**Hand-launched electric reconnaissance aircraft**

**Who needs it and why**
- Two-person field teams who must look beyond the next ridge without a runway, launcher or net.
- One person carries, rigs and throws it.

**Goals**
- Three hours of cruise on one charge, within a budget of 90 W for everything on board.
- Headway against a 12 m/s wind.
- One thermal camera (640 x 512) and two daylight cameras, wide and tele. They see from the horizon to straight down, in every direction.
- Comes down steeply into a small grass clearing, at up to 4 m/s of sink. The cameras stay protected during the landing, even if power is lost.

**Limits**
- Take-off mass: 3.6 kg at most.
- Span: 1.8 m at most.
- Packed: no piece larger than 1.1 x 0.7 m. The wing is rigged without tools.
- Manoeuvres up to 4 g.
- Air temperature from -10 to +40 °C; damp grass, no flight in rain.

**Must work with**
- A 14.4 V supply, to suit the teams' chargers.
- The existing data radio: 80 x 40 x 15 mm, under 50 g, 8 W of heat.

**Handling and safety**
- Batteries change with the wing on, using one hand tool.
- One button on the outside cuts every drive.

**Volume and cost**
- 200 aircraft a year.
- Unit cost aim: €6,000 complete, with tooling paid back in the first year.

**Open**
- Processes, materials and suppliers.

**Design reasoning**

**What the throw, the wind and the landing ask**

I design for 2.9 kg, or 28.4 N of weight. A cruise of 16 m/s leaves 4 m/s of headway against the wind. With 0.26 m² of wing, the lift coefficient there is 28.4 / (0.5 × 1.225 × 16² × 0.26) = 0.70, well short of stall.

With a lift-to-drag ratio of 10, drag takes 2.8 N × 16 m/s = 45 W, or about 70 W at the battery. Radio, cameras and autopilot add about 15 W, so the 90 W budget is tight but possible.

The landing sizes the body. Stopping from 4 m/s at 45 g takes 4² / (2 × 45 × 9.81) = 18 mm. With the weight added, and a little margin on mass, the pads take 3.0 kg × 46 × 9.81 = 1,350 N: 800 N in front and 550 N behind.

**A wing in three pieces**

A one-piece wing breaks the packing limit. Two halves would pack, but their joint would carry about 21 N m at 4 g. A joint 296 mm out carries only 34 N × 0.228 m = 7.8 N m. So the centre panel stays on the fuselage and two outer panels plug on.

The joiner is a bent 6061-T6 tube, ground to 9.85 mm outside with a 7 mm bore. At the outer joint it sees 7.8 N m / 70 mm³ = 110 MPa. At the centre it would see 300 MPa, above its yield of about 275 MPa. A latch snaps over a pin, so rigging needs no tools.

I stop at 1.6 m of span. Using the full 1.8 m would add 100 mm to each outer panel and load the joint more.

Ailerons would need servos and plugs across both joints. The outer panels rise 6.4 degrees instead, and the rudder banks the aircraft.

**Propeller in front, batteries behind it**

A propeller high on the tail would clear the cameras' view; at the boom's height, its disc would still cut the view astern. But moving about 0.2 kg of drive some 780 mm aft would push the 1.19 kg of batteries about 130 mm forward, in a longer nose. I choose the nose and accept that the turret looks forward through the propeller disc.

Launch thrust is 20 N. At 60% of the ideal, a 316 mm propeller needs about 204 W / 0.6 = 340 W of shaft power for that, or 0.36 N m at 9,000 rpm. The motor gives 0.35 N m continuously and 0.5 N m at peak.

A blade folded back and pointing down would reach 82 - (16 + 142 × cos 55°) = -15 mm, below the pads' soles. A magnet and an angle sensor therefore let the controller park the propeller level before landing.

**A turret that lies down**

To see in every direction, the cameras must hang below the belly, where a landing would crush them. So the turret has to retract. Upright, the turret and its pan drive are 91 mm tall, but the fuselage has only 80 mm inside. A vertical slide is out. A cradle swings the turret 90 degrees, so that it lies on its back.

Turret and cradle weigh about 0.25 kg, centred some 38 mm ahead of the pivot when stowed. In a landing they put 0.25 kg × 45 × 9.81 × 38 mm = 4.2 N m on the link's lever, far above the servo's 0.5 N m. The link acts 13.3 mm from the pivot and carries about 320 N. Stowed, the 13 mm crank lies 5 degrees past dead centre, and the link's line passes 0.78 mm from its axis: 320 N × 0.78 mm = 0.25 N m presses it onto a stop screw, without power. A bracket carries the crank's hub, which spares the servo's shaft. The stainless link sees 320 N / 3 mm² = 107 MPa beside its holes.

Pan and tilt are direct drives, rated 0.03 and 0.012 N m. Reaching 200 degrees a second in 0.1 s takes about 0.003 and 0.001 N m. Pan runs in two 10 x 15 x 4 bearings, tilt in one 6 x 10 x 3 bearing at each side.

**Coming down steeply**

A parachute adds mass and repacking. A tailplane that swings 45 degrees as a whole holds a deep stall instead. Its pivot lies close to the quarter chord. If 10 N of load moved to mid-chord, it would ask 10 N × 21 mm = 0.21 N m of a servo with 0.5 N m at peak. The rudder needs about 2 N × 15 mm = 0.03 N m at 25 m/s; its servo is rated 0.1 N m.

Two moulded foam pads, 27.6 mm thick at the centre, give the 18 mm of stroke. The front one bears through a skid and two bearers under the battery tray. The rear one bears through a ribbed plate on the keel and on two sills in the walls.

**What 200 a year and €6,000 decide**

- **Shells and skins.** Hand-laid laminate would be stiffer, but costs hours of labour for every shell. I form polycarbonate sheet in hollow tools, which give a true outer face. Deck and belly have 3 degrees of draft. The 0.35 mm wing skins are too thin to stand alone, so moulded foam cores back them.
- **Small structure.** There are forty different nylon shapes. Moulds at about €4,000 each would put €160,000 / 200 = €800 on every aircraft in the first year. Sintered PA12 needs no moulds or draft. Precise seats are reamed or milled afterwards.
- **Frames, keel and battery tray.** Laser-cut plywood, flat, with tabs and slots.
- **Tray, cradle and motor guard.** 5052-H32 sheet, laser-cut and bent to an inner radius equal to its thickness.
- **Turned and milled pieces.** 6061-T6 for firewall and turret housings, 7075-T6 for the propeller's clamp and yoke. Both seats of the pan bearings are cut in one chucking.
- **Head heat sink.** Sawn from an extruded profile.

Spars, motors, servos, bearings, cameras and the electronics, apart from the power board, are bought. The centre spar, a 12 x 10 mm carbon tube, sees about 19.5 N m / 88 mm³ = 220 MPa at the fuselage.

**Power, leads and air**

Two packs of eight 21700 cells hold 288 Wh. They stand 72 mm tall and their plugs rise above the deck, so the hatch is domed. At 500 W the motor draws 35 A, about 17 A from each pack with its 25 A fuse. The outside button works a solid-state switch between the packs and everything else, and the same contact switches a small reserve battery too.

Without this reserve, a failure of the main supply would leave a lowered turret out, and the cameras would land first. Two small lithium-polymer cells on the left wall feed autopilot and servos, and the autopilot draws the turret in at once. The crank's 178 degrees at 120 degrees a second take 1.5 s, and at most 1.2 A × 6 V × 1.5 s = 11 J. A glide from 480 m at 1.6 m/s of sink lasts 300 s, and at about 8 W it takes 8 W × 300 s / 3,600 = 0.67 Wh. The reserve holds 7.4 V × 0.3 Ah = 2.2 Wh, which leaves room for cold and age. Full, it gives 8.4 V, less than the packs' lowest 12 V, so a diode is enough to bring it in. Its 20 g cost about a minute of cruise.

The leads that pass the turret bay run along its walls, clear of the turret. A slip ring lets the turret pan endlessly. A hose joins the pitot tube to the airspeed sensor. Air enters at the nose, cools motor and packs, and leaves by the turret bay and by six holes behind the rear pad.

**Building and opening it**

Head, turret and cradle are built first and hung in the bay rim. Motor, battery bay, keel and frames become one skeleton, which goes into the left shell. The tail block follows, then the right shell closes the body. Covers, pads, tail, wing and propeller come next, then the packs, and their hatch last.

Packs, reserve battery and motor come out through the hatch. The power board lies under its own lid beneath the wing, the autopilot under the spine cover, and the radio and retract servo above the belly plate.

**Check against the brief**

- **Mass, 3.6 kg:** met. I aim at 2.9 kg; the pieces add up to an estimated 3.0 kg, or about 3.3 kg with a dense foam, which would cost endurance.
- **Span:** met, 1.6 m.
- **Packed size and tool-free wing:** met. The largest piece is 0.99 x 0.61 m with a blade folded forward.
- **Three hours, 90 W:** to be tested. 288 / 90 = 3.2 h leaves little reserve, and packs at -10 °C give less: cruise power must fall or the packs grow.
- **Wind:** to be tested, at 16 m/s.
- **Throw by one person:** to be tested. At a lift coefficient of about 1.2, stall is at √(28.4 / (0.5 × 1.225 × 0.26 × 1.2)) = 12 m/s; the 20 N of thrust must add what the arm lacks.
- **4 g:** to be tested. Joiner and spar have margin; the rear saddle under one-sided lift is in doubt, and its 1.6 mm plate must be worked out before release.
- **4 m/s of sink:** to be tested. At a force coefficient of about 1, a steady deep stall flies at √(28.4 / (0.5 × 1.225 × 0.26)) = 13 m/s, and a 30 degree path sinks at 6.7 m/s. At 6.7 m/s the stop would need 51 mm, and the pads would bottom. So a flare to 4 m/s must be worked out, or the pads thickened. The chin skid's 0.1 mm glue line is thin and must grow to the usual 0.15 mm.
- **View:** missed in part. Pan is endless and tilt runs from 10 degrees up to straight down, but forward views less than about 12 degrees below the horizon pass through the propeller disc, and the pads cut into the top of the thermal and wide cameras' level pictures, ahead and astern. Does the buyer accept both? Release waits for the answer, since clearing the disc from the view would take the propeller high up on the tail, which the model that follows doesn't have, and with it the longer nose; trim under the raised thrust would have to be checked.
- **Cameras protected without power:** missed in part. If the main supply fails while the turret is lowered, the reserve battery draws it in; that and the glide take 0.67 of its 2.2 Wh. It can't help if the power board itself fails, or in the last 1.5 s before touchdown. Both gaps need closing: supply and signal to the retract servo past the board, and a height below which the turret stays in. Once stowed, the turret stays in without power; the landing shock is to be tested.
- **Radio and 14.4 V:** met for fit and supply; the cooling of the radio's 8 W is to be tested.
- **Battery change:** met, with one key for two screws.
- **Stop button:** met.
- **Temperature and damp:** to be tested. The shell grows and the carbon pushrod hardly does: 340 mm × 0.000065 = 0.022 mm a kelvin, or 0.14 degrees at the 9 mm arm. The tail must be trimmed before flight. The turret bay stays open to wet grass, so the turret's electronics need sealing. All servos stalled draw 3.0 A, the whole rating of their supply, which must be raised.
- **Cost:** not costed. Formed shells and sintered nylon serve it, but pieces, labour and the tooling's payback are still to be priced.

design.py (build123d, millimetres) builds the pieces and their assembly, and ends with product, the parts list, where each made piece names the folder of its shop programs. Part 1 of 5:

FILE: design.py
"""Hand-launched electric reconnaissance aircraft with a retracting camera turret.

x runs forward from the wing's leading edge, y to the left wing, z up from the soles of the landing pads.
It balances at about 32% of the mean chord, with the two battery packs against the motor guard and the tail kept light.
"""
import math
from functools import cache

from build123d import *


BOND = 0.15  # glue line
RIB_BOND, END_BOND, RIB_DROP = 0.22, 0.12, 0.02  # glue lines under the wing's skins: cores and seat ribs, end ribs; they lie toward the lower skin
FIT = 0.2  # play of sintered pieces
PLY = 3  # frames and keel
INSERTS = {2: (3, 3), 3: (4, 4), 4: (5, 6)}  # heat-set inserts by thread: hole, length
MEDIUM_PLAY, COARSE_PLAY = 0.4, 0.6  # of an M2 screw in its clearance hole, ISO 273

WALL, FIN_WALL, NUT_WALL = 1.08, 1.03, 1.05  # as formed; in the fin; under the arming button's nut
FILLED = 0.2  # the inside of a formed shell is uneven: what is bonded to it lies in a thicker, filled glue line
SEAM = 0.09  # half the glue line between formed edges
STRIP_HALF, STRIP_T, FIN_STRIP, FIN_STRIP_DEPTH = 7, 0.8, (118, 274), 7  # joining strips that lap the seam inside
DRAFT = 3  # of deck and belly, from the seam
BELLY, DECK, HALF_WIDTH = 30, 112, 42
THRUST_Z = 82
NOSE_X, NOSE_R = 149, 22
BOX_FRONT, BOX_REAR = 88, -203  # the parallel part
POST_X = -577  # the shells end at the fin post
TAIL_Z = 105.5  # chord plane of the tailplane
HULL = [  # x, half width, belly, deck, corner radius below and above
    (POST_X - 20, 12, 99.5, DECK, 4.5, 4.5),
    (POST_X, 13.5, 98.7, DECK, 4.5, 4.5),
    (-550, 15.5, 95, DECK, 4.5, 5),
    (-485, 21, 79, DECK, 5, 5.5),
    (-395, 29.5, 53, DECK, 6, 6.5),
    (-310, 37, 35, DECK, 6, 7.5),
    (-255, 40.5, 31, DECK, 6, 8),
    (BOX_REAR, HALF_WIDTH, BELLY, DECK, 6, 8),
    (BOX_FRONT, HALF_WIDTH, BELLY, DECK, 6, 8),
    (104, 41, 31.5, 111.7, 7, 10),
    (120, 37, 41, 110, 11, 15),
    (135, 30, 51, 107, 17, 19),
    (NOSE_X, NOSE_R, THRUST_Z - NOSE_R, THRUST_Z + NOSE_R, 21, 21),
    (NOSE_X + 12, 15, THRUST_Z - 14, THRUST_Z + 19, 14, 14),
]
FIN_TOP = 288
FIN_ROOT_LE, FIN_TOP_LE = -473, -516
FIN_ROOT_HALF, FIN_TOP_HALF = 6.5, 4  # half thickness
FIN_BLEND, FIN_EDGE = 4, 3  # radius at the root and at the top
FIN_NOSE = 1.5  # the inside of the nose lies this much further back than the wall is thick
FIN_SECTION = [(0, 0), (0.02, 0.3), (0.08, 0.57), (0.2, 0.82), (0.5, 1), (0.75, 0.96), (1, 0.83)]  # share of the chord ahead of the post, of the half thickness

SKIN = 0.35
CAMBER, CAMBER_AT, THICKNESS = 0.04, 0.4, 0.12
TRAILING_HALF = 0.8  # half thickness of the trailing edge
WING_Z = 118  # chord plane
SPAN = 1600
JOINT_Y = 296
ROOT_CHORD, JOINT_CHORD, TIP_CHORD = 204, 172, 121
TIP_SWEEP = 9
DIHEDRAL = 6.4
JOINT_GAP = 0.3
CREST = 17.3  # height of the joint's section above its chord
ROOT_FLANGE = 0.8  # of an outer panel's root rib, at the crest
PANEL = 504  # length of an outer panel's skins
SPAR, SPAR_D, SPAR_BORE = (-52, 5.2), 12, 10  # x and height above the chord
REAR_SPAR, REAR_SPAR_D, REAR_SPAR_BORE = (-100, 3.7), 6, 4
OUTER_SPAR_L, OUTER_REAR_SPAR_L = 420, 410
CORE_END, OUTER_CORE_END = 0.94, 0.91  # shares of the chord, behind which a bead of filled glue closes the trailing edge
CORE_DRAFT = 3  # of flutes and spar channels, on whose ridges the mould shuts
CORE_ROOFS = (200, 290)  # where the foam over an outer panel's spars runs out, and filled glue bonds them to both skins
FLUTES, FLUTE_LAND, FLUTE_ROOF, FLUTE_R = (0.06, 0.75), 4.5, 4, 3  # lighten the cores between these shares of the chord; too narrow for the lower skin to buckle
JOINT_RIB, JOINT_BOSS, TIP_RIB = 3, 18, 3  # widths
JOINER_D, JOINER_WALL, JOINER_LEG, JOINER_BEND = 10, 1.5, 80, 40
JOINER_FIT, JOINER_PLAIN = 9.85, 4  # its legs are ground to slide in the spars, from this far off the bend
ALIGN, ALIGN_D, ALIGN_L, ALIGN_OUT, ALIGN_SLOT = (-110, 3.7), 4, 20, 10, 6  # pin of the wing joint, and the slot that it enters
SPAR_START = 1  # in an outer panel
LATCH_X, LATCH_W, LATCH_T = -62, 20, 1.6
LATCH_OUT, LATCH_IN, LATCH_TAB, LATCH_RISE = 23, 17, 13, 28  # legs from the joint, the finger tab and its angle
LATCH_SCREW, LATCH_PIN = 12, 8  # from the joint
LATCH_PIN_D, LATCH_BOSS_D, PIN_HOLE, BOSS_HOLE = 3, 7, 3.5, 7.5  # the pin and the screw's boss, and their holes in the skins
SEAT_Y, SEAT_W = 30, 10  # the two ribs that carry the wing
CENTRE_CORE = (SEAT_Y + SEAT_W / 2 + BOND, HALF_WIDTH, JOINT_Y - LATCH_PIN - 5 - BOND)  # from seat rib to joint rib
PEG_X, PEG_FOOT, PEG_SCREW_Z, PEG_HOLE = -46.5, 92.5, 98, 13  # front pegs, each held by a screw in the fuselage's side
HOLD_X, HOLD_D, HOLD_FOOT, HOLD_TOP = -196, 9, 108.3, 120.3  # posts for the screws at the trailing edge
HOLD_WASHER, HOLD_SEAT = (4.3, 12, 1), 12.5  # ISO 7093, let into the upper face

# Openings and covers
HATCH_REAR, HATCH_FRONT, HATCH_HALF, HATCH_R = 3, 105, 31.5, 28  # battery opening
DOME = [(1.5, 34.5, 118), (30, 35, 124), (65, 35, 128), (83, 31, 126), (95, 23, 121), (102, 13, 116.5), (105, 6, 114)]  # x, half width, crown
DOME_FOOT, DOME_WALL = 108.5, 1.2
BRIM_FRONT, BRIM_R, BRIM_EARS, BRIM_TABS = 111, 30, (66, 97, 36), (33, 53, 37.3)  # the hatch's flat brim; its ears and finger tabs: x from, to, half width
EAR_X, EAR_Y, EAR_D, EAR_TOP = 91, 32, 7.5, DECK + 0.3
EAR_INSERT_Z, EAR_BLOCK_FOOT = 109, 102.5  # a screw in each ear
GUIDE_X, GUIDE_W, GUIDE_T, GUIDE_FOOT = 60, 14, 1.2, 106.5  # ribs that centre the hatch
SPINE_FRONT, SPINE_REAR, SPINE_HALVES, SPINE_TOP = -225, -306, (35.5, 31.5), 113.2
SPINE_OPENING, RECEIVER_X = [(-296, 25), (-240, 25), (-229, 18)], -259  # x, half width
SERVICE_OPENING = (-200, -160, 21.5)  # under the wing, over the power board: x from, to, half width
LID_T, LID_SCREWS = 1.6, [(-180, 28.5), (-180, -28.5)]  # its lid
SEAL_W, SEAL_FREE, SEAL_T = 3, 1, 0.75  # foam tape under the lid: width, thickness as sold and as squeezed
BELLY_OPENING, BELLY_SLOT = (-243, -172, 28), 8  # over the rear pad, for radio and retract servo
BELLY_SCREW, PLATE_LIP = (-165, 24), 3  # the plate that shuts it
PLATE_HALF, PLATE_RIBS, PLATE_RIB_T, KEEL_FOOT = 38, (-238, -184, 3), 2, 36  # it reaches under both walls, and its ribs bear on the keel
SILL_FLOOR, SILL_TOP = 5, 15  # heights over the belly of the sills beside the opening
OUTLETS, OUTLET_Y, OUTLET_D = (-266, -279, -292), 17, 8  # for the radio's cooling air, in the lee of the rear pad
SPINE_SCREWS = [(x, side * y) for x, y in ((-231.5, 26), (-301, 24)) for side in (1, -1)]
SPINE_INSERT_Z = 108.6
BAY_FRONT, BAY_REAR, BAY_TOP, BAY_HALF, BAY_CORNER = -39.5, -152.5, 41, 36.5, 4.5  # the turret bay's dark frame
BAY_SCREW = (-48, 37.8)
VENT_X, VENT_Z, VENT_D = 138, 67, 5
ARMING, ARMING_D = (-172, 92), 7  # master and stop button in the left side
PITOT_Z, PITOT_D, PITOT_OUT, PITOT_L, PITOT_NOTCH = 280, 3, 14, 40, 10
SKID_T = 2.4
SKID = [(-6, 37), (104, 36.5), (126, 28), (146, 13)]  # x, half width
FRONT_PAD = (-3, 102, 10, 82)  # x from and to, at the top and at the sole
REAR_PAD = (-250, -158, -232, -170)
PAD_HALF, SOLE_HALF = 33, 21

# Frames, by the x of their rear faces
NOSE_FRAME, WING_FRAME, BAY_FRAME, REAR_FRAME, TAIL_FRAME = 103, -39, -156, -309, -440
KEEL_Y = 15  # its right face
KEEL_TABS = ((46, 58), (78, 90))
FLOOR_Z, FLOOR_T, FLOOR_HALF, FLOOR_TAB = 34.4, 2, 35, (8, 22)  # battery tray
BEARERS, BEARER_W, BEARER_HALF = (7, 64), 16, 30  # between tray and belly, one under each pack
CELL_D, CELL_PITCH, PACK_H = 21.8, 21.4, 72  # 21700 cells in their sleeve
PACK_X, PACK_GAP = 35.5, 2.2  # the middle of the two packs, and how far they stand apart
PULL_X, PULL = 37, (12, 36, 1.2)  # a pack's ribbon loop, lying flat
CUSHION, CUSHION_Z = (40, 30, 6), 70  # foam stop behind the rear pack
STRAP_W, STRAP_T, STRAP_BRIDGE = 25, 1.5, 18  # it passes under this half width of the tray
PLUG_AT, PLUG = (19.5, -6), (16, 16, 8.2)  # XT60: the mouth of a pack's socket
GUARD_T, GUARD_HALF, GUARD_TONGUE, GUARD_Z = 2, 36.5, 22, (39, 66, 98, 103)  # plate between packs and motor
GUARD_LIP, GUARD_FLARE = (14, 5), 25  # its lead-in: half width and length, angle
GUARD_SCREWS = [(side * 32.5, z) for side in (1, -1) for z in (72, 92)]
ESC, ESC_Z = (22, 46, 10), 52.3  # speed controller, ahead of the nose frame
PARK_MAGNET, PARK_SENSOR = (6, 1.5), (12, 12, 2)  # on the shaft's rear end and on the guard: the propeller is parked level for a landing
SWITCH, SWITCH_AT = (44, 20, 8), (62, 58)  # power switch, on the right wall beside the packs
RESERVE, RESERVE_AT = (80, 17, 8.5), (20, 47.5)  # reserve battery of autopilot and servos, on the left wall beside the packs
COMPASS, COMPASS_Z = (14, 8, 3), 74  # on the tail frame, far from servos, steel and heavy leads
TRAY_Z, TRAY_T, TRAY_X, TRAY_EDGE, TRAY_FLANGE = 58, 1.5, (-300, -158), -35, 15
TRAY_BOLTS, TRAY_BOLT_Z = (-170, -226, -290), 68
STANDOFF, STANDOFF_D = 8, 4.2  # clinched
BOARD_AT, BOARD, BOARD_R = (-191, -10.5), (62, 40, 1.6), 3
BOARD_HOLES = [(x, y) for x in (27.5, -6) for y in (16, -7.5)]  # screws and sockets all lie under the service opening
BOARD_SOCKETS = {"retract servo": (5, 15), "rudder servo": (16, 15), "tail servo": (3, 7.5), "autopilot": (17.5, 7.5), "radio": (3, -1), "turret": (10.5, -1),
                 "supply": (19, -1), "reserve": (-5.2, 4.5)}  # JST PH; those of supply and reserve are JST VH
PILOT_AT, PILOT, PILOT_HOLES = (-250, -14), 38, 30.5
RADIO_AT, RADIO, RADIO_HOLES = (-260, -12), (80, 40, 15), (50, 15)

# Propeller drive
FACE_X, FIREWALL_WEB, SPIGOT_D, SPIGOT_L, SPIGOT_BORE = 152, 2.5, 40.9, 13, 37.4
RING_X, RING_WALL, RING_CHEEK = (129, 145), 1.5, (66, 98)  # nose ring inside the shells, and the heights of its two cheeks
RING_BOSS = 6.5  # length of the bosses for the guard's inserts, whose holes run through
RING_SCREW_X, RING_SCREW_R, RING_SCREWS = 139.5, 22.7, (30, 150, 240, 300)  # radial screws into the firewall's spigot: seat and angles
LEAD_NOTCH, LEAD_GUARD = 11, (18.4, 19.4, 142)  # way of the motor's leads; the tongue between them and the bell: radii and front end
MOTOR_D, MOTOR_L, MOTOR_SHAFT, MOTOR_OUT = 35, 40, 5, 15
MOTOR_HOLES = [(9.5, 0), (-9.5, 0), (0, 12.5), (0, -12.5)]
AIR_HOLE_D, AIR_HOLE_R = 5, 13.5
COLLET_X, COLLET_HEAD, COLLET_D, COLLET_L = 154, 9.6, 8, 23
COLLET_CONE, COLLET_SHANK, COLLET_BORE_L = 7, 13.5, 11.5
COLLET_THREAD, COLLET_RELIEF, COLLET_SLIT, COLLET_SLIT_L = 6, (4.6, 2), 0.6, 9
CONE_D, CONE_START, CONE_L = 14, 0.7, 7.3
YOKE_T, YOKE_W, YOKE_PIN = 8, 14, 16
YOKE_SLOT, YOKE_WEB, YOKE_CORNER, BLADE_PIN_HOLE = 8.2, 9.5, 1.7, 3.1
FOLD_FORE, FOLD_AFT, HORN_IN, HORN_Z = 85, 55, 7.5, (6, 8)  # two shoulders on the yoke stop the blades where spin still opens them
BLADE_ROOT, BLADE_PITCH = 8, 180  # folding blades of 12.5 x 7 inches: root 8 wide on a 3 mm pin
BLADE = [(3, 7.6, 5), (9, 8, 4.4), (20, 12, 3.6), (35, 17.5, 3), (55, 21.5, 2.6), (78, 22, 2.1), (100, 19.5, 1.7), (120, 15, 1.3), (134, 10, 1),
         (142, 4, 0.8)]  # from the pin, chord, thickness
YOKE_ROLL, BLADE_SWING = 9, (79, 27)

# Tail
STINGER = [  # x, half width, bottom, top, radius
    (POST_X, 13.5, 98.7, DECK, 4.5),
    (-592, 12.3, 98.8, DECK, 4.5),
    (-608, 11, 99, DECK, 4.5),
    (-630, 7.3, 101, 110.5, 3.5),
    (-654, 1.6, 103.8, 107.2, 1.1),
]
TAIL_PIVOT, TAIL_BOSS_D, TAIL_BOSS_Y = -608, 12.6, 11
TAIL_LE, TAIL_ROOT_CHORD, TAIL_TIP_CHORD, TAIL_HALF_SPAN, TAIL_THICKNESS = -588, 95, 69, 173, 0.09
TAIL_WALL, TAIL_SKIN = 0.8, 0.3
TAIL_ROOT_END, TAIL_CAP, TAIL_END_RIB, TAIL_RIBS, TAIL_WEB = 20.5, 1, 2, (72, 122), 0.9  # the core
TAIL_SPAR, TAIL_SPAR_X, TAIL_SPAR_START = (3, 4, 150), -5.4, 21.5  # carbon tube beside the rod: bore, outside, length
TAIL_NOTCH = [(-586, 14.3), (-600, 12.3), (-615, 12.3), (-632, 8.6), (-660, 0.1)]
TAIL_ROD_D, TAIL_ROD_L, TAIL_ROD_LEAD, TAIL_ROD_FIT = 5, 100, 0.6, 0.02  # with its chamfer, and its play in the reamed rocker and roots
TAIL_SCREW_Y, TAIL_SCREW_DROP = 16.3, 5.8  # cross screws into the rod
TAIL_NOSE, TAIL_EDGE = 0.05, (0.89, 0.95)  # strips of the core behind the skins' seams, as shares of the chord
ROCKER_ARM, ROCKER_LEAN, ROCKER_T, ROCKER_HUB, ROCKER_W, ROCKER_FLAT = 9, 5, 2, 9.4, 6, 4.2
PIN_FIT = 2.02  # reamed holes for the pushrod's pins
FIN_TE, HINGE_X = -621, -581.5
STUB_TOP, STUB_SEAM, STUB_STEP = 139, 121, 0.3  # fairing of the rudder servo: above its seam it stands a little proud
STUB = [(POST_X, 5.3), (-590, 5.35), (-602, 5.1), (-613, 3.8), (FIN_TE, 0.8)]
RUDDER_FOOT, RUDDER_NOSE = 151.7, (4.1, 3.2)
LUG_Z, LUG_H, LUG_R, HINGE_PIN = 277, 4, 2.2, (2, 16)  # upper hinge
COUPLING_FOOT, COUPLING_L, TONGUE = 142.3, 20, (5, 17, 2, 6.5)  # the tongue: from, to, thickness, height
TONGUE_PIN, TONGUE_PIN_AT = (1.5, 6), (-10, 155)
SLIM = (23.5, 8, 17, 4.2)  # rudder servo: length, width, height, axis from its end
SLIM_FOOT, SLIM_EAR, SLIM_ARM = 124, 22.2, (12, 2.8, 1.5)  # its arm: length, radius at hub and tip
CONNECTOR = (16, 4, 8)  # of its lead, on a shelf ahead of the fin post

# Servos and links
SERVO_L, SERVO_W, SERVO_AXIS, SERVO_DOWN, SERVO_UP, SERVO_EARS, SERVO_HOLES, SERVO_ARM_Z = 29, 13, 7, 19, 8, 40, 35, 15
SERVO_ARM, SERVO_EAR_T = 13, 2  # its holes lie here and at the rocker's length
TAIL_SERVO = (-268, 85)
SERVO_HUB, SERVO_BOSS, ARM_ENDS = 7.2, 11, (3.4, 2.4)  # the arm's hub, the case under it, and the arm's radii
FORK_L, FORK_W, FORK_H, FORK_SLOT, STUD_L, STUD_START = 18, 5, 4, 2.2, 20, 12
PUSHROD_D, PUSHROD_START = 4, 20
BUSH = (5, 7, 11, 1)  # of tailplane and cradle: bore, outside, flange and its thickness

# Turret retract: stowed, the crank lies past dead centre on a stop, and its hub in a bracket, so that a landing loads neither the servo's gears nor its shaft
PIVOT, SERVO_BEHIND, RETRACT, PAST_DEAD, SHORT_OF_DEAD = (-141, 44.5), 44, 90, 5, 8
RETRACT_SERVO = (PIVOT[0] - SERVO_BEHIND, PIVOT[1])
CRANK, CRANK_STOP = SERVO_ARM, 11.5  # the pin and the stop, along the arm
LEVER = CRANK * (math.cos(math.radians(PAST_DEAD)) + math.cos(math.radians(SHORT_OF_DEAD))) / 2 / math.sin(math.radians(RETRACT / 2))
LINK_SLOPE = math.degrees(math.asin(LEVER * math.cos(math.radians(RETRACT / 2)) / SERVO_BEHIND))
LEVER_LEAN, CRANK_LEAN = RETRACT / 2 + LINK_SLOPE, 90 + LINK_SLOPE + PAST_DEAD  # stowed
CRANK_FOOT, CRANK_T = 14.1, 3  # the servo's heavy arm: its inner face over the ears, and its thickness
CRANK_Y = KEEL_Y - SERVO_EAR_T + CRANK_FOOT  # that face
BRACKET_Y, BRACKET_Z, HUB_FIT = CRANK_Y - 0.4, (39.5, 52.5), 0.08  # the crank bracket's outer face, its foot and top, and the play round the hub
LINK_Y, LINK_T, LINK_W, LINK_HOLE = 30.3, 1, 6.5, 3.5  # its inner face
SLEEVE_D, SLEEVE_FOOT, SLEEVE_L, SLEEVE_BORE = 5, 1, 2.4, 2.1
COLLAR_D, COLLAR_T, JOURNAL_L = 8, 0.8, 6
STOW_Z, STOW_SWITCH, STOW_GAP = 92.3, (3, 12, 5), 2  # Hall switch that reports the stowed cradle
BUMPER, BUMPER_Y, BUMPER_SQUEEZE = (6, 2), -10.5, 0.3  # rubber that the stowed cradle is drawn against
CRADLE_T, CRADLE_BEND, CRADLE_X, CRADLE_Z, CRADLE_HALF, CRADLE_HOLE = 2.5, 2.5, -131, (38.5, 95), 34, 36
CRADLE_FLANGE = (15, 12)  # depth at foot and top
LEVER_ENDS, LEVER_RISE, LEVER_BLEND = (4.8, 3.6), 12, 12  # its radii at root and pin, how far its root reaches up the flange, and the blend there
POST_Y = 36  # inner faces of the bay frame's bearing posts

# Turret, 71 each way, about the centre of its head with z up the pan axis
TURRET_R, TURRET_TOP = 35.5, 43
DAMPER_D, DAMPER_H, DAMPER_SQUARE = 8, 6, 36
STOWED = (CRADLE_X + DAMPER_H + TURRET_TOP, 0, 71.5)
HEAD_R, HEAD_HALF, HEAD_FACE, HEAD_WALL, HEAD_EDGE = 28, 20.5, 20.5, 1.2, 3
HEAD_SCREWS = [(11, -17), (-11, -17)]
HEAD_EAR, PILOT_D, PILOT_L = 24, 6, 1.8  # both trunnions sit on the front half, with pilots in one reamed bore
PROCESSOR, PROCESSOR_Z, THERMAL_BACK, GAP_PAD = (30, 28, 4), 13, -19, 0.5
SINK_ANGLE, SINK_HALF, SINK_W, SINK_ROOT, SINK_WALL, SINK_FINS, SINK_FIN = 148, 17.6, 24, 24.8, 1.3, 11, 1.2  # heat sink in the head's back
PROCESSOR_PAD, PROCESSOR_PAD_X, CAMERA_PAD, CAMERA_PAD_AT = (18, 22), -4, (16, 16), (-3.5, 1)
THERMAL_AT, THERMAL_LENS, THERMAL_WINDOW = (-5.5, 0), 17, 18
DAY_AT, DAY_LENS, DAY_WINDOW = [(10.8, 7), (10.8, -7)], 10, 11
LENS_END = HEAD_FACE - 2
CHEEK_IN, CHEEK_OUT, CAP_TOP = 21.2, 29, 28
CAP_SCREWS = [(10, 22), (-10, 22)]
CAP_SEAT, TILT_READER = CHEEK_OUT + 2, (18, 31.3, 1.2)  # screw seats; the reader's diameter, inner face and thickness
CROWN_Z, CROWN_FLOOR, CROWN_SEAT = 28.8, 31, 29
PAN_FLANGE_D, PAN_FLANGE_T, PAN_TUBE_D, PAN_FOOT = 58, 3, 17.5, 33.5
PAN_BEARING, TILT_BEARING = (10, 15, 4), (6, 10, 3)  # 6700 and MR106
SEAT_GRIP = 0.006  # of the housings on the outer rings, M6
PAN_STATOR, PAN_RING = (PAN_TUBE_D, 30, 6.5), (30.6, 34.6, 6.5)  # bore, outside, length
SPINDLE_FLANGE_D, SPINDLE_FLANGE_T, SPINDLE_SHOULDER, SPINDLE_BORE = 25, 2, 11.5, 6.6
SPINDLE_THREAD_END, SPINDLE_TIP_D, SPINDLE_TOP = 46.2, 8.5, 48.3
SPINDLE_SCREW_R, READER_POST_R, READER_POST, PAN_NUT_PITCH = 9.5, 12.5, 6, 0.75
PAN_LEAD_HOLE, PAN_LEAD_D = (13, 0), 4
COVER_D, COVER_WALL, COVER_TOP, COVER_SEAT, COVER_HOLE, COVER_HOLE_D = 33.4, 0.9, 55.5, 52.2, (-10.5, 0), 6.5  # over the pan driver
TILT_FLANGE_D, TILT_FLANGE_T, TILT_TUBE_D, TILT_FOOT, TILT_SCREW_R, TILT_BEARING_Y = 36, 1.5, 12, 23, 15, 25
TILT_FLANGE_FIT = 0.04  # in the milled seats of the yoke
TILT_STATOR, TILT_RING = (TILT_TUBE_D, 19.4, 4.4), (20, 23, 4.7)
TILT_LEAD_HOLE, TILT_LEAD_D = (0, -8.5), 3.3
TRUNNION_FLANGE_T, TRUNNION_SHOULDER, TRUNNION_BORE, TRUNNION_END = 1.7, 7.2, 3.5, 30.7
TILT_SHIM = (6.1, 7.6, 0.8)  # left, a shim locates the head; right, a spring washer sets the preload while the sliding inner rings are bonded
TRUNNION_SCREWS = [(5, 5), (-5, -5), (5, -5), (-5, 5)]


def sin(degrees):
    return math.sin(math.radians(degrees))


def cos(degrees):
    return math.cos(math.radians(degrees))


def tan(degrees):
    return math.tan(math.radians(degrees))


def across(x):
    """Plane across the aircraft at x; a sketch's axes are y and z."""
    return Plane.YZ.offset(x)


def along(y):
    """Plane along the aircraft at y; a sketch's axes are x and z, its normal is -y."""
    return Plane.XZ.offset(-y)


def level(z):
    return Plane.XY.offset(z)


def steps(first, last, count):
    return [first + (last - first) * k / count for k in range(count + 1)]


def rectangle(u0, u1, v0, v1, radius=0):
    """Face between two pairs of limits."""
    face = Face.make_rect(abs(u1 - u0), abs(v1 - v0))
    return Pos((u0 + u1) / 2, (v0 + v1) / 2) * (face.fillet_2d(radius, face.vertices()) if radius else face)


def block(x0, x1, y0, y1, z0, z1):
    return Solid.make_box(abs(x1 - x0), abs(y1 - y0), abs(z1 - z0), Plane((min(x0, x1), min(y0, y1), min(z0, z1))))


def rod(d, start, end):
    way = Vector(end) - Vector(start)
    return Solid.make_cylinder(d / 2, way.length, Plane(start, z_dir=way))


def outline(points, radii=None):
    """Face through corners, each rounded by its radius."""
    face = Face(Wire.make_polygon([(*p, 0) for p in points]))
    for point, radius in zip(points, radii or []):
        if radius:
            face = face.fillet_2d(radius, [min(face.vertices(), key=lambda v: (Vector(v) - Vector(point)).length)])
    return face if face.normal_at().Z > 0 else -face


def turned(profile):
    """Solid of revolution about z through (diameter, z)."""
    return Solid.revolve(Plane.XZ * outline([(d / 2, z) for d, z in profile]), 360, Axis.Z)


def faired(rows, x):
    """The row at x, on curves that pass through all rows and never overshoot them."""
    rates = [[(v - u) / (b[0] - a[0]) for u, v in zip(a, b)] for a, b in zip(rows, rows[1:])]
    slopes = [rates[0], *([2 * p * q / (p + q) if p * q > 0 else 0 for p, q in zip(a, b)] for a, b in zip(rates, rates[1:])), rates[-1]]
    k = min(max(sum(r[0] <= x for r in rows) - 1, 0), len(rows) - 2)
    h = rows[k + 1][0] - rows[k][0]
    t = (x - rows[k][0]) / h
    return [(1 + 2 * t) * (1 - t) ** 2 * a + t * (1 - t) ** 2 * h * p + t * t * (3 - 2 * t) * b + t * t * (t - 1) * h * q
            for a, b, p, q in zip(rows[k], rows[k + 1], slopes[k], slopes[k + 1])][1:]


def hull_row(x, inset=0.0):
    """Half width, belly, deck and corner radii at x, that far inside the skin."""
    row, ahead, behind = faired(HULL, x), faired(HULL, x + 0.01), faired(HULL, x - 0.01)
    half, low, high = (row[i] + way * inset * math.hypot(1, (ahead[i] - behind[i]) / 0.02) for i, way in enumerate((-1, 1, -1)))
    most = 0.96 * min(half, (high - low) / 2 - half * tan(DRAFT) / 2)
    return half, low, high, min(row[3] - inset, most), min(row[4] - inset, most)


def hull_section(x, inset=0.0, past=0.0, whole=False):
    """The fuselage's section in (y, z): its left half, carried on past the seam, or all of it."""
    half, low, high, r_low, r_high = hull_row(x, inset)
    side = [(half, low + half * tan(DRAFT)), (half, high - half * tan(DRAFT))]
    if whole:
        return outline([(0, low), *side, (0, high), *((-y, z) for y, z in side[::-1])], [0, r_low, r_high, 0, r_high, r_low])
    return outline([(-past, low - past * tan(DRAFT)), *side, (-past, high + past * tan(DRAFT))], [0, r_low, r_high])


def fin_edge(z):
    """x of the fin's leading edge and its half thickness at height z."""
    share = (z - DECK) / (FIN_TOP - DECK)
    return FIN_ROOT_LE + (FIN_TOP_LE - FIN_ROOT_LE) * share, FIN_ROOT_HALF + (FIN_TOP_HALF - FIN_ROOT_HALF) * share


def fin_section(z, inset, past=0.0, beyond=0.0, setback=0.0):
    """The left half of the fin's section, from its leading edge to the post."""
    nose, half = fin_edge(z)
    nose, half = nose - inset - setback, half - inset
    points = [Vector(nose + (POST_X - nose) * u, half * v, z) for u, v in FIN_SECTION]
    flank = Edge.make_spline(points, [Vector(-0.1, 1, 0), Vector(-1, -0.03, 0)], parameters=[math.sqrt(u) * 100 for u, v in FIN_SECTION])
    corners = [points[-1], *([points[-1] - Vector(beyond, 0.03 * beyond)] if beyond else []), Vector(POST_X - beyond, -past, z),
               *([Vector(nose + past / 10, -past, z)] if past else []), points[0]]
    return Wire([flank, *(Edge.make_line(a, b) for a, b in zip(corners, corners[1:]))])


@cache
def half_hull(inset=0.0, past=0.0, beyond=0.0):
    """The left half of fuselage and fin as one solid, that far inside the skin; it runs past the seam and beyond both ends."""
    def through(stations):
        return Solid.make_loft([(across(x) * hull_section(x, inset, past)).outer_wire() for x in stations])

    body = [through(steps(POST_X, BOX_REAR, 14)), Solid.extrude(across(BOX_REAR) * hull_section(BOX_REAR, inset, past), (BOX_FRONT - BOX_REAR, 0, 0)),
            through(steps(BOX_FRONT, NOSE_X + beyond, 10)), *([through([POST_X - beyond, POST_X])] if beyond else [])]
    inset *= FIN_WALL / WALL
    blend = [(DECK - 1 + (FIN_BLEND + inset) * (1 - cos(a)) - inset, inset - (FIN_BLEND + inset) * (1 - sin(a))) for a in (25, 45, 68, 90)]
    blend = [(DECK - inset - 1.5, blend[0][1] - 1.5), *((z + 1, i) for z, i in blend)]
    crown = [(FIN_TOP - FIN_EDGE + (FIN_EDGE - inset) * sin(a), FIN_EDGE - (FIN_EDGE - inset) * cos(a)) for a in (0, 30, 55, 80)]
    fin = [Solid.make_loft([fin_section(z, i, past, beyond, FIN_NOSE * inset / FIN_WALL) for z, i in rows]) for rows in (blend, [blend[-1], crown[0]], crown)]
    return body[0].fuse(*body[1:], *fin)


def aerofoil(chord, side, inset=0.0, end=None, tail=False):
    """Points (x, z) from the leading edge to that share of the chord, on the upper (1) or lower (-1) face of wing or tailplane, that far inside it."""
    def point(u):
        camber = 0 if tail else CAMBER * (1 - ((u - CAMBER_AT) / (CAMBER_AT if u < CAMBER_AT else 1 - CAMBER_AT)) ** 2)
        half = 5 * (TAIL_THICKNESS if tail else THICKNESS) * (0.2969 * math.sqrt(u) - 0.126 * u - 0.3516 * u**2 + 0.2843 * u**3 - 0.1036 * u**4)
        return Vector(-chord * u, chord * (camber + side * half) + side * (TAIL_WALL * 0.6 if tail else TRAILING_HALF) * u)

    points = [(-inset, 0)]
    for u in (s * s for s in steps(0, math.sqrt(end or 1 - inset / chord), 16)[1:]):
        way = (point(u) - point(u - 1e-5)).normalized()
        inside = point(u) + Vector(-way.Y, way.X) * side * inset
        points.append((inside.X, inside.Y))
    return points


def flank(points, side):
    return Edge.make_spline([Vector(p) for p in points], [Vector(-0.02, side) * math.dist(*points[:2]), Vector(points[-1]) - Vector(points[-2])],
                            parameters=list(range(len(points))), scale=False)


def lines(*points):
    return [Edge.make_line(Vector(a), Vector(b)) for a, b in zip(points, points[1:])]


def skin_section(chord, side, tail=False):
    """One skin's section, down to the chord plane."""
    outer, inner = aerofoil(chord, side, tail=tail), aerofoil(chord, side, TAIL_SKIN if tail else SKIN, tail=tail)
    return Face(Wire([flank(outer, side), *lines(outer[-1], (outer[-1][0], 0), (inner[-1][0], 0), inner[-1]), flank(inner, side), *lines(inner[0], outer[0])]))


def centre_chord(y):
    return ROOT_CHORD + (JOINT_CHORD - ROOT_CHORD) * max(abs(y) - HALF_WIDTH, 0) / (JOINT_Y - HALF_WIDTH)


def outer_chord(y):
    """Leading edge and chord of an outer panel, y from its root."""
    return -TIP_SWEEP * y / PANEL, JOINT_CHORD + (TIP_CHORD - JOINT_CHORD) * y / PANEL


def wing_section(chord, inset=0.0, end=None, tail=False):
    """The whole section in (x, z), cut off square at that share of the chord."""
    upper, lower = (aerofoil(chord, side, inset, end, tail) for side in (1, -1))
    face = Face(Wire([flank(upper, 1), *lines(upper[-1], lower[-1]), flank(lower, -1)]))
    return face if face.normal_at().Z > 0 else -face


def section_at(chord, x):
    """Lower and upper face of the wing's section at x from its leading edge."""
    return [aerofoil(chord, side, end=-x / chord)[-1][1] for side in (-1, 1)]


def hull_body(stations, inset=0.0):
    """The whole fuselage between those stations, without its fin."""
    return Solid.make_loft([(across(x) * hull_section(x, inset, whole=True)).outer_wire() for x in stations])


def fore_body(inset):
    return hull_body([-20, BOX_FRONT], inset).fuse(hull_body(steps(BOX_FRONT, NOSE_X, 10), inset))


def deck_at(y, inset=0.0):
    return DECK - inset - abs(y) * tan(DRAFT)


def deck_layer(low, high):
    """All that lies between two heights over the deck's shallow roof."""
    roof = [(y, deck_at(y) + rise) for rise, ys in ((low, (-40, 0, 40)), (high, (40, 0, -40))) for y in ys]
    return Solid.extrude(across(REAR_FRAME) * outline(roof), (-REAR_FRAME, 0, 0))


def link_outline(a, b, radius_a, radius_b):
    """Two circles and the tangents between them."""
    a, b = Vector(a), Vector(b)
    way = (b - a).normalized()
    lean = (radius_a - radius_b) / (b - a).length
    left, right = (way * lean + Vector(-way.Y, way.X) * side * math.sqrt(1 - lean**2) for side in (1, -1))
    return Face(Wire([*lines(a + right * radius_a, b + right * radius_b), Edge.make_three_point_arc(b + right * radius_b, b + way * radius_b, b + left * radius_b),
                      *lines(b + left * radius_b, a + left * radius_a), Edge.make_three_point_arc(a + left * radius_a, a - way * radius_a, a + right * radius_a)]))


def square(centre, sizes):
    """Four places round a centre."""
    return [(centre[0] + i * sizes[0] / 2, centre[1] + j * sizes[1] / 2) for i in (1, -1) for j in (1, -1)]


def polar(radius, count, first=0):
    return [(radius * cos(a), radius * sin(a)) for a in steps(first, first + 360, count)[:-1]]


def ring(bore, outside, length, foot=0):
    return turned([(bore, foot), (outside, foot), (outside, foot + length), (bore, foot + length)])


def countersink(d, at, outward, play=0.2, depth=None):
    """Seat and clearance hole of an ISO 10642 screw whose head lies flush at that point."""
    depth = depth or 1.6 * d
    return Plane(at, z_dir=outward) * turned([(0, 1), (2.26 * d, 1), (2.26 * d, 0), (d + play, -0.63 * d + play / 2), (d + play, -depth), (0, -depth)])


def insert_hole(d, at, outward, deeper=1.5):
    """Hole for a heat-set insert that lies flush at that point."""
    hole, length = INSERTS[d]
    return rod(hole, Vector(at) + Vector(outward) * 0.01, Vector(at) - Vector(outward) * (length + deeper))


# ---------------------------------------------------------------- fuselage
def service_opening(wider=0.0):
    rear, front, half = SERVICE_OPENING
    return rectangle(rear - wider, front + wider, -half - wider, half + wider, 4.5 + wider)


def deck_openings():
    """Outlines cut in the deck, seen from above."""
    hatch = outline([(HATCH_REAR, -HATCH_HALF), (HATCH_FRONT, -HATCH_HALF), (HATCH_FRONT, HATCH_HALF), (HATCH_REAR, HATCH_HALF)], [5, HATCH_R, HATCH_R, 5])
    spine = outline([*((x, -y) for x, y in SPINE_OPENING), *SPINE_OPENING[::-1]], [6] * 6)
    return [hatch, spine, service_opening()]


def belly_opening():
    """Seen from the side."""
    return link_outline(*((x + way * BELLY_SLOT / 2, BELLY + 1.5) for x, way in zip(BELLY_OPENING, (1, -1))), BELLY_SLOT / 2, BELLY_SLOT / 2)


def belly_screw(side, below=0.0):
    """A point on a belly screw's axis, that far outside the skin, and the way out."""
    outward = Vector(0, side * sin(DRAFT), -cos(DRAFT))
    return Vector(BELLY_SCREW[0], side * BELLY_SCREW[1], BELLY + BELLY_SCREW[1] * tan(DRAFT)) + outward * below, outward


def bay_opening(smaller=0.0):
    """The turret bay, seen from the side."""
    return rectangle(BAY_REAR + smaller, BAY_FRONT - smaller, BELLY - 15, BAY_TOP - smaller, BAY_CORNER - smaller)


def deck_holes():
    pairs = ((HOLD_X, SEAT_Y, HOLD_D + 1), (PEG_X, SEAT_Y, PEG_HOLE), (EAR_X, EAR_Y, 3.4))
    return [(x, side * y, d) for x, y, d in pairs for side in (1, -1)] + [(x, y, 2.5) for x, y in SPINE_SCREWS + LID_SCREWS]


def side_holes(hand):
    return [(PEG_X, PEG_SCREW_Z, 4.5), (VENT_X, VENT_Z, VENT_D)] + [(*ARMING, ARMING_D + 0.2)] * (hand > 0)


def half_shell(hand):
    with BuildPart() as shell:
        add(half_hull())
        add(half_hull(WALL, 4, 4), mode=Mode.SUBTRACT)
        add(block(POST_X + SEAM, NOSE_X - SEAM, SEAM, 2 * HALF_WIDTH, 0, 2 * FIN_TOP), mode=Mode.INTERSECT)
        for opening in deck_openings():
            extrude(level(DECK + 1) * opening, amount=-7, mode=Mode.SUBTRACT)
        for x, y, d in deck_holes():
            if y > 0:
                add(rod(d, (x, y, DECK + 1), (x, y, DECK - 6)), mode=Mode.SUBTRACT)
        extrude(along(0) * bay_opening(), amount=HALF_WIDTH + 1, both=True, mode=Mode.SUBTRACT)
        extrude(along(0) * belly_opening(), amount=BELLY_OPENING[2], both=True, mode=Mode.SUBTRACT)
        add(rod(3.4, belly_screw(1, 1)[0], belly_screw(1, -3)[0]), mode=Mode.SUBTRACT)
        for x in OUTLETS:
            add(rod(OUTLET_D, (x, OUTLET_Y, BELLY), (x, OUTLET_Y, BELLY + 10)), mode=Mode.SUBTRACT)
        for x, z, d in side_holes(hand):
            add(rod(d, (x, 15, z), (x, HALF_WIDTH + 1, z)), mode=Mode.SUBTRACT)
        nose = fin_edge(PITOT_Z)[0]
        add(block(nose - PITOT_NOTCH, nose + 3, -1, PITOT_D / 2 + 0.1, PITOT_Z - PITOT_D / 2 - 0.1, PITOT_Z + PITOT_D / 2 + 0.1), mode=Mode.SUBTRACT)
        if hand > 0:
            add(rod(2 * ARMING_D, (ARMING[0], 15, ARMING[1]), (ARMING[0], HALF_WIDTH - NUT_WALL, ARMING[1])), mode=Mode.SUBTRACT)
        else:
            mirror(about=Plane.XZ, mode=Mode.REPLACE)
    return shell.part


def make_left_shell():
    return half_shell(1)


def make_right_shell():
    return half_shell(-1)


def seam_strip(rear, front, way):
    """Laps the seam of the deck (1), where the sheet is drawn thinnest, or of the belly (-1), and guides the second shell onto the first."""
    def section(x):
        face, back = ([(y, hull_row(x, WALL + (0.02 if way > 0 else FILLED) + t)[1 + (way > 0)] - way * abs(y) * tan(DRAFT)) for y in (-STRIP_HALF, 0, STRIP_HALF)] for t in (0, STRIP_T))
        return across(x) * outline([*face, *back[::-1]])

    with BuildPart() as strip:
        loft([section(x) for x in ((rear, front) if way > 0 else steps(POST_X, BOX_REAR, 14))])
        add(block(rear, front, -HALF_WIDTH, HALF_WIDTH, 0, DECK), mode=Mode.INTERSECT)
    return strip.part


def make_deck_strip():
    return seam_strip(BAY_FRAME + PLY + BOND, PEG_X - SEAT_W, 1)


def make_boom_strip():
    return seam_strip(TAIL_FRAME + PLY + BOND, REAR_FRAME - BOND, 1)


def make_belly_strip():
    return seam_strip(POST_X + 9, REAR_PAD[0], -1)


def make_fin_strip():
    """Fills the fin's nose behind the seam."""
    edge = [(fin_edge(z)[0] - depth, z) for depth, heights in ((0, FIN_STRIP), (FIN_STRIP_DEPTH, FIN_STRIP[::-1])) for z in heights]
    with BuildPart() as strip:
        add(Solid.make_loft([fin_section(z, FIN_WALL + FILLED, 0, 0, FIN_NOSE) for z in FIN_STRIP], True))
        mirror(about=Plane.XZ)
        extrude(along(0) * outline(edge), amount=FIN_ROOT_HALF, both=True, mode=Mode.INTERSECT)
    return strip.part


def strip_notch(x):
    """In the foot of the frame at x."""
    top = hull_row(x, WALL + FILLED + STRIP_T)[1] + STRIP_HALF * tan(DRAFT)
    return rectangle(-STRIP_HALF - 0.1, STRIP_HALF + 0.1, BELLY, top + BOND)


def frame_outline(x):
    """A frame's edge in (y, z): the smaller of the sections at its two faces."""
    glue_line = {NOSE_FRAME: 0.12, TAIL_FRAME: 0.18}.get(x, FILLED)  # it widens where the shell tapers
    return hull_section(x + PLY * (x > BOX_FRONT), WALL + glue_line, whole=True)


def floor_notches():
    return [rectangle(side * FLOOR_TAB[0] - side * 0.1, side * FLOOR_TAB[1] + side * 0.1, BELLY - 1, FLOOR_Z + FLOOR_T + 0.1) for side in (1, -1)]


def keel_slots():
    return [rectangle(KEEL_Y - 0.1, KEEL_Y + PLY + 0.1, low - 0.1, high + 0.1) for low, high in KEEL_TABS]


def plywood_frame(x, *windows):
    with BuildPart() as frame:
        with BuildSketch():
            add(frame_outline(x))
            add(list(windows), mode=Mode.SUBTRACT)
        extrude(amount=PLY)
    return frame.part


def make_nose_frame():
    """Carries the motor guard and the speed controller; the motor comes out through its window."""
    return plywood_frame(NOSE_FRAME, rectangle(-27, 27, THRUST_Z - MOTOR_D / 2 - 0.5, DECK + 10, 12),
                         *(rectangle(side * 24, side * 35, 44, 61, 4) for side in (1, -1)), *(Pos(y, z) * Face(Wire.make_circle(1.7)) for y, z in GUARD_SCREWS))


def make_wing_frame():
    """Rear stop of the battery, with a cable way at each wall."""
    return plywood_frame(WING_FRAME, *floor_notches(), *(rectangle(side * 8, side * 23, 46, 86, 6) for side in (1, -1)),
                         *(rectangle(side * 29, side * 50, 70, 89, 4) for side in (1, -1)))


def make_bay_frame():
    return plywood_frame(BAY_FRAME, *keel_slots(), rectangle(BRACKET_Y - 0.5, CRADLE_HALF + 3.8, 44, 67, 2), rectangle(-30, 8, 40, 56, 5), rectangle(-12, 8, 64, 80, 5),
                         rectangle(-37, -20, 80, 103, 5), rectangle(23, 37, 80, 103, 5))


def make_rear_frame():
    return plywood_frame(REAR_FRAME, strip_notch(REAR_FRAME), *keel_slots(), rectangle(-14, 9, 66, 104, 6), rectangle(-24, 9, 45, 56, 5))


def make_tail_frame():
    return plywood_frame(TAIL_FRAME, strip_notch(TAIL_FRAME), rectangle(-17, 17, 80, 100, 6), rectangle(-4.5, 4.5, 90, 108, 3))


def servo_screws(axis, way):
    """Ear holes of a servo whose case reaches that way along x from its output."""
    middle = axis[0] + way * (SERVO_L / 2 - SERVO_AXIS)
    return [(middle + side * SERVO_HOLES / 2, axis[1]) for side in (1, -1)]


def make_keel():
    """Lengthwise frame that carries two servos and the equipment tray, in (x, z); the retract servo drops out of its notch."""
    front, rear = BAY_FRAME, REAR_FRAME + PLY
    with BuildPart() as keel:
        with BuildSketch():
            add(outline([(front, KEEL_FOOT), (front, 98), (rear, 98), (rear, 41), (REAR_PAD[0], KEEL_FOOT)]))
            for low, high in KEEL_TABS:
                add(rectangle(rear - PLY, front + PLY, low, high))
            for axis, way, notch in ((RETRACT_SERVO, -1, 10), (TAIL_SERVO, 1, 0)):
                with Locations((axis[0] + way * (SERVO_L / 2 - SERVO_AXIS), axis[1] - notch / 2)):
                    Rectangle(SERVO_L + 0.5, SERVO_W + 0.5 + notch, mode=Mode.SUBTRACT)
                with Locations(servo_screws(axis, way)):
                    Circle(1.1, mode=Mode.SUBTRACT)
            with Locations([(x, TRAY_BOLT_Z) for x in TRAY_BOLTS]):
                Circle(1.7, mode=Mode.SUBTRACT)
            add([rectangle(-230, -166, 77, 92, 6), rectangle(-292, -224, 45, 57, 5)], mode=Mode.SUBTRACT)
        extrude(amount=PLY)
    return keel.part


def pack_half_width():
    return CELL_PITCH * sin(60) + CELL_D / 2


def make_battery_tray():
    rear = WING_FRAME + PLY
    with BuildPart() as tray:
        with BuildSketch():
            edge = [(rear, FLOOR_HALF), (BOX_FRONT, FLOOR_HALF), (NOSE_FRAME, FLOOR_TAB[1])]
            add(outline([*((x, -y) for x, y in edge), *edge[::-1]], [4, 8, 0, 0, 8, 4]))
            for side in (1, -1):
                add(rectangle(rear - PLY, rear, side * FLOOR_TAB[0], side * FLOOR_TAB[1]))
                add(rectangle(PACK_X - STRAP_W / 2 - 2, PACK_X + STRAP_W / 2 + 2, side * STRAP_BRIDGE, side * (pack_half_width() + STRAP_T + 0.8), 1.5),
                    mode=Mode.SUBTRACT)
        extrude(amount=FLOOR_T)
    return tray.part


def make_tray_bearer():
    """Takes the battery's weight straight down to the belly and the front pad."""
    with BuildPart() as bearer:
        with BuildSketch(across(0)):
            add(hull_section(0, WALL + FILLED, whole=True))
            add(rectangle(-BEARER_HALF, BEARER_HALF, BELLY, FLOOR_Z), mode=Mode.INTERSECT)
        extrude(amount=BEARER_W / 2, both=True)
    return bearer.part


def make_battery_cushion():
    with BuildPart() as cushion:
        extrude(rectangle(-CUSHION[0] / 2, CUSHION[0] / 2, -CUSHION[1] / 2, CUSHION[1] / 2, 3), amount=CUSHION[2])
    return cushion.part


def guard_sketch(top):
    """The motor guard's flat part in (y, z), with its lip up to that height."""
    foot, low, high, neck = GUARD_Z
    side = [(GUARD_TONGUE, foot), (GUARD_TONGUE, low), (GUARD_HALF, low), (GUARD_HALF, high), (GUARD_LIP[0], high), (GUARD_LIP[0], top)]
    with BuildSketch() as sketch:
        add(outline([*side, *((-y, z) for y, z in side[::-1])], [4, 2, 3, 3, 2, 0, 0, 2, 3, 3, 2, 4]))
        with Locations(GUARD_SCREWS):
            Circle(1.7, mode=Mode.SUBTRACT)
        with Locations([(way * (GUARD_TONGUE - 1), THRUST_Z) for way in (1, -1)]):
            SlotOverall(22, 7, rotation=90, mode=Mode.SUBTRACT)
    return sketch.sketch

def make_motor_guard():
    """Front stop of the packs over their whole height, between them and the motor's shaft; its lip leads the front pack in."""
    neck = GUARD_Z[3]
    bend = Pos(NOSE_FRAME + GUARD_T, neck)
    with BuildPart() as guard:
        extrude(across(NOSE_FRAME) * guard_sketch(neck), amount=-GUARD_T)
        with BuildSketch(along(0)):
            with Locations(bend):
                Circle(2 * GUARD_T)
                Circle(GUARD_T, mode=Mode.SUBTRACT)
            add(bend * outline([(0, 0), (-10, 0), (-10, 10 * tan(GUARD_FLARE))]), mode=Mode.INTERSECT)
            add(bend * Rot(0, 0, -GUARD_FLARE) * rectangle(-2 * GUARD_T, -GUARD_T, 0, GUARD_LIP[1]))
        extrude(amount=GUARD_LIP[0], both=True)
    return guard.part


def make_front_saddle():
    """Under the deck, behind the wing frame: sockets for the wing's two pegs."""
    rear, foot = PEG_X - SEAT_W / 2 - 2.5, PEG_FOOT - 2
    with BuildPart() as saddle:
        with BuildSketch(across(rear)):
            add(hull_section(0, WALL + FILLED, whole=True))
            add(rectangle(-50, 50, foot, DECK), mode=Mode.INTERSECT)
        extrude(amount=WING_FRAME - rear)
        with BuildSketch(across(rear)):
            add(rectangle(-SEAT_Y + SEAT_W / 2 + 2.5, SEAT_Y - SEAT_W / 2 - 2.5, foot - 5, DECK - 5.5, 4))
        extrude(amount=WING_FRAME - rear - 2, mode=Mode.SUBTRACT)
        with BuildSketch(level(PEG_FOOT)):
            with Locations((PEG_X, SEAT_Y), (PEG_X, -SEAT_Y)):
                RectangleRounded(SEAT_W + 2 * FIT, SEAT_W + 2 * FIT, 2)
        extrude(amount=DECK - PEG_FOOT, mode=Mode.SUBTRACT)
        for side in (1, -1):
            add(rod(4.5, (PEG_X, side * SEAT_Y, PEG_SCREW_Z), (PEG_X, side * HALF_WIDTH, PEG_SCREW_Z)), mode=Mode.SUBTRACT)
    return saddle.part


def make_rear_saddle():
    """Under the deck: seats and threads for the wing's screws, and the rims of the service and spine openings."""
    front, rear, under, rib = BAY_FRAME - BOND, REAR_FRAME + PLY + BOND, WALL + FILLED, SERVICE_OPENING[0] - 0.5
    with BuildPart() as saddle:
        with BuildSketch():
            add(outline([(front, -34.5), (front, 34.5), (HOLD_X - 8, 34.5), (rear, 29), (rear, -29), (HOLD_X - 8, -34.5)], [3, 3, 0, 3, 3, 0]))
            add(deck_openings()[1:], mode=Mode.SUBTRACT)
        extrude(amount=DECK)
        add(deck_layer(-under - 1.6, -under), mode=Mode.INTERSECT)
        add(block(rib - 2, rib, -SEAT_Y, SEAT_Y, HOLD_FOOT - 7, HOLD_FOOT + 0.7))
        for side in (1, -1):
            seat = (HOLD_X, side * SEAT_Y, HOLD_FOOT)
            add(rod(HOLD_D + 3, Vector(seat) - Vector(0, 0, 8), seat))
            add(rod(HOLD_D + 1, seat, Vector(seat) + Vector(0, 0, 5)), mode=Mode.SUBTRACT)
            add(insert_hole(4, seat, (0, 0, 1), 3), mode=Mode.SUBTRACT)
        for x, y in SPINE_SCREWS + LID_SCREWS:
            add(rod(6.5, (x, y, SPINE_INSERT_Z - 4.5), (x, y, SPINE_INSERT_Z)))
            add(rod(3, (x, y, SPINE_INSERT_Z - 5), (x, y, DECK)), mode=Mode.SUBTRACT)
    return saddle.part


def make_service_lid():
    """Shuts the opening over the power board; its two feet seat on the deck and set the squeeze of the seal."""
    with BuildPart() as lid:
        with BuildSketch(level(DECK - 10)):
            add([service_opening(SEAL_W + 0.3), link_outline(*LID_SCREWS, 3.4, 3.4)])
        extrude(amount=20)
        add(deck_layer(SEAL_T, SEAL_T + LID_T), mode=Mode.INTERSECT)
        for x, y in LID_SCREWS:
            add(rod(6.4, (x, y, DECK - 5), (x, y, SPINE_TOP)) & deck_layer(0, 5))
            add(countersink(2, (x, y, SPINE_TOP), (0, 0, 1), depth=5), mode=Mode.SUBTRACT)
        add(Solid.extrude(level(DECK - 10) * (service_opening(-0.4) - service_opening(-1.6)).face(), (0, 0, 20)) & deck_layer(-2.5, SEAL_T + 0.5))
    return lid.part


def make_spine_cover():
    """Radio-transparent lid of the equipment bay; the satellite receiver is bonded under it."""
    with BuildPart() as cover:
        with BuildSketch(level(SPINE_TOP)):
            add(outline([(SPINE_FRONT, -SPINE_HALVES[0]), (SPINE_FRONT, SPINE_HALVES[0]), (SPINE_REAR, SPINE_HALVES[1]), (SPINE_REAR, -SPINE_HALVES[1])], [3] * 4))
        extrude(amount=-6)
        chamfer(cover.faces().sort_by(Axis.Z)[-1].edges(), 0.6)
        with BuildSketch(across(SPINE_REAR)):
            add(outline([(-40, 100), (40, 100), *((y, deck_at(y)) for y in (40, 0, -40))]))
        extrude(amount=SPINE_FRONT - SPINE_REAR, mode=Mode.SUBTRACT)
        extrude(level(DECK) * deck_openings()[1], amount=-5, mode=Mode.SUBTRACT)
        for x, y in SPINE_SCREWS:
            add(countersink(2, (x, y, SPINE_TOP), (0, 0, 1), COARSE_PLAY), mode=Mode.SUBTRACT)
    return cover.part


def dome(inset, rows):
    """The hatch's dome: full above its foot, with upright sides."""
    def section(x):
        half, crown = (min(pair) - inset for pair in zip(faired(DOME, x), faired(DOME, x + inset)))
        high = crown - DOME_FOOT
        arch = [(x, half * u, DOME_FOOT + high * v) for u, v in ((1, 0), (0.965, 0.42), (0.8, 0.76), (0.45, 0.95), (0, 1))]
        arch += [(x, -y, z) for _, y, z in arch[-2::-1]]
        foot = [(x, y, DOME_FOOT - 3 - inset) for y in (-half, half)]
        return Wire([Edge.make_spline([Vector(p) for p in arch], parameters=list(range(9))), *lines(arch[-1], *foot, arch[0])])

    return Solid.make_loft([section(x) for x in rows])


def make_battery_hatch():
    """Its tongue lies under the wing's leading edge; two ribs centre it in the opening, and a screw in each ear holds it down."""
    rear, front, edge = DOME[0][0], DOME[-1][0], HATCH_HALF - 0.3
    stations = lambda a, b: [a + (b - a) * sin(t) for t in steps(0, 80, 12)[:-1]] + [b]
    with BuildPart() as hatch:
        with BuildSketch(level(DOME_FOOT - 2)):
            with Locations((BRIM_FRONT - BRIM_R, 0)):
                Circle(BRIM_R)
            add([rectangle(first, last, -half, half, 1.5) for first, last, half in (BRIM_EARS, BRIM_TABS)])
        extrude(amount=10)
        add(fore_body(-DOME_WALL - 0.1), mode=Mode.INTERSECT)
        add(dome(0, stations(rear, front)))
        add(block(rear - 5, rear + 1, -HATCH_HALF - 2, HATCH_HALF + 2, DOME_FOOT, DECK + 1))
        add(dome(DOME_WALL, stations(rear + DOME_WALL, front - 4)), mode=Mode.SUBTRACT)
        for side in (1, -1):
            foot, seat = ((EAR_X, side * EAR_Y, z) for z in (DOME_FOOT - 1, EAR_TOP))
            add(rod(EAR_D, foot, seat))
            add(rod(3.4, foot, seat), mode=Mode.SUBTRACT)
        add(fore_body(-0.02), mode=Mode.SUBTRACT)
        for side in (1, -1):
            with BuildSketch(across(GUIDE_X - GUIDE_W / 2)):
                add(outline([(side * y, z) for y, z in ((edge - GUIDE_T, GUIDE_FOOT), (edge - 0.4, GUIDE_FOOT), (edge, GUIDE_FOOT + 1.5), (edge, 119.6),
                    (edge - GUIDE_T, 120.6))]))
            extrude(amount=GUIDE_W)
    return hatch.part


def hatch_block(hand):
    """Bonded under the deck and to the nose frame; it has the thread for one of the hatch's screws."""
    with BuildPart() as anchor:
        add(block(EAR_X - 4.5, NOSE_FRAME, hand * (EAR_Y - 5), hand * (EAR_Y + 4.5), EAR_BLOCK_FOOT, DECK))
        add(fore_body(WALL + BOND), mode=Mode.INTERSECT)
        extrude(level(DECK) * deck_openings()[0], amount=-12, mode=Mode.SUBTRACT)
        add(rod(INSERTS[3][0], (EAR_X, hand * EAR_Y, EAR_BLOCK_FOOT), (EAR_X, hand * EAR_Y, DECK)), mode=Mode.SUBTRACT)
    return anchor.part


def make_left_hatch_block():
    return hatch_block(1)


def make_right_hatch_block():
    return hatch_block(-1)


def make_chin_skid():
    with BuildPart() as skid:
        with BuildSketch():
            add(outline([*((x, -y) for x, y in SKID), *SKID[::-1]], [6, 30, 30, 8, 8, 30, 30, 6]))
        extrude(amount=THRUST_Z - 10)
        add(fore_body(-SKID_T), mode=Mode.INTERSECT)
        add(fore_body(-0.1), mode=Mode.SUBTRACT)
    return skid.part


def pad_parting(top, way):
    """All that lies above (1) or below (-1) a pad's top, which follows the belly's vee."""
    vee = [(y, top + abs(y) * tan(DRAFT)) for y in (-60, 0, 60)]
    return Solid.extrude(across(-300) * outline([*vee, (60, top + way * 50), (-60, top + way * 50)]), (450, 0, 0))


def pad(limits, top):
    with BuildPart() as cushion:
        loft([rectangle(*limits[2:], -SOLE_HALF, SOLE_HALF, 8), level(top + 2.5) * rectangle(*limits[:2], -PAD_HALF, PAD_HALF, 8)], ruled=True)
        fillet(cushion.faces().sort_by(Axis.Z)[0].edges(), 3)
        add(pad_parting(top, 1), mode=Mode.SUBTRACT)
    return cushion.part


def make_front_pad():
    return pad(FRONT_PAD, BELLY - SKID_T)


def make_rear_pad():
    return pad(REAR_PAD, BELLY - SKID_T)


def make_belly_plate():
    """Carries the rear pad's load to the walls and the keel; two lips hook over the rear edge of the belly opening, and two screws hold its front."""
    edge, reach = BELLY_OPENING[0], BELLY_OPENING[2] - 0.7
    lip = hull_row(edge - PLATE_LIP, WALL)[1] + 12 * tan(DRAFT) + 0.3
    with BuildPart() as plate:
        extrude(level(BELLY - SKID_T) * rectangle(*REAR_PAD[:2], -PLATE_HALF, PLATE_HALF, 8), amount=SKID_T + 3)
        add(pad_parting(BELLY - SKID_T, -1), mode=Mode.SUBTRACT)
        add(hull_body(steps(POST_X, BOX_REAR, 14), -0.1), mode=Mode.SUBTRACT)
        add(hull_body([BOX_REAR, BAY_FRAME]), mode=Mode.SUBTRACT)
        for x in steps(*PLATE_RIBS):
            add(block(x - PLATE_RIB_T / 2, x + PLATE_RIB_T / 2, -reach, reach, BELLY - 0.5, KEEL_FOOT))
        for side in (1, -1):
            add(block(edge + 0.6, edge + 2.6, side * 5, side * 12, BELLY, lip + 1.5))
            add(block(edge - PLATE_LIP, edge + 1, side * 5, side * 12, lip, lip + 1.5))
            add(countersink(3, *belly_screw(side, SKID_T)), mode=Mode.SUBTRACT)
    return plate.part
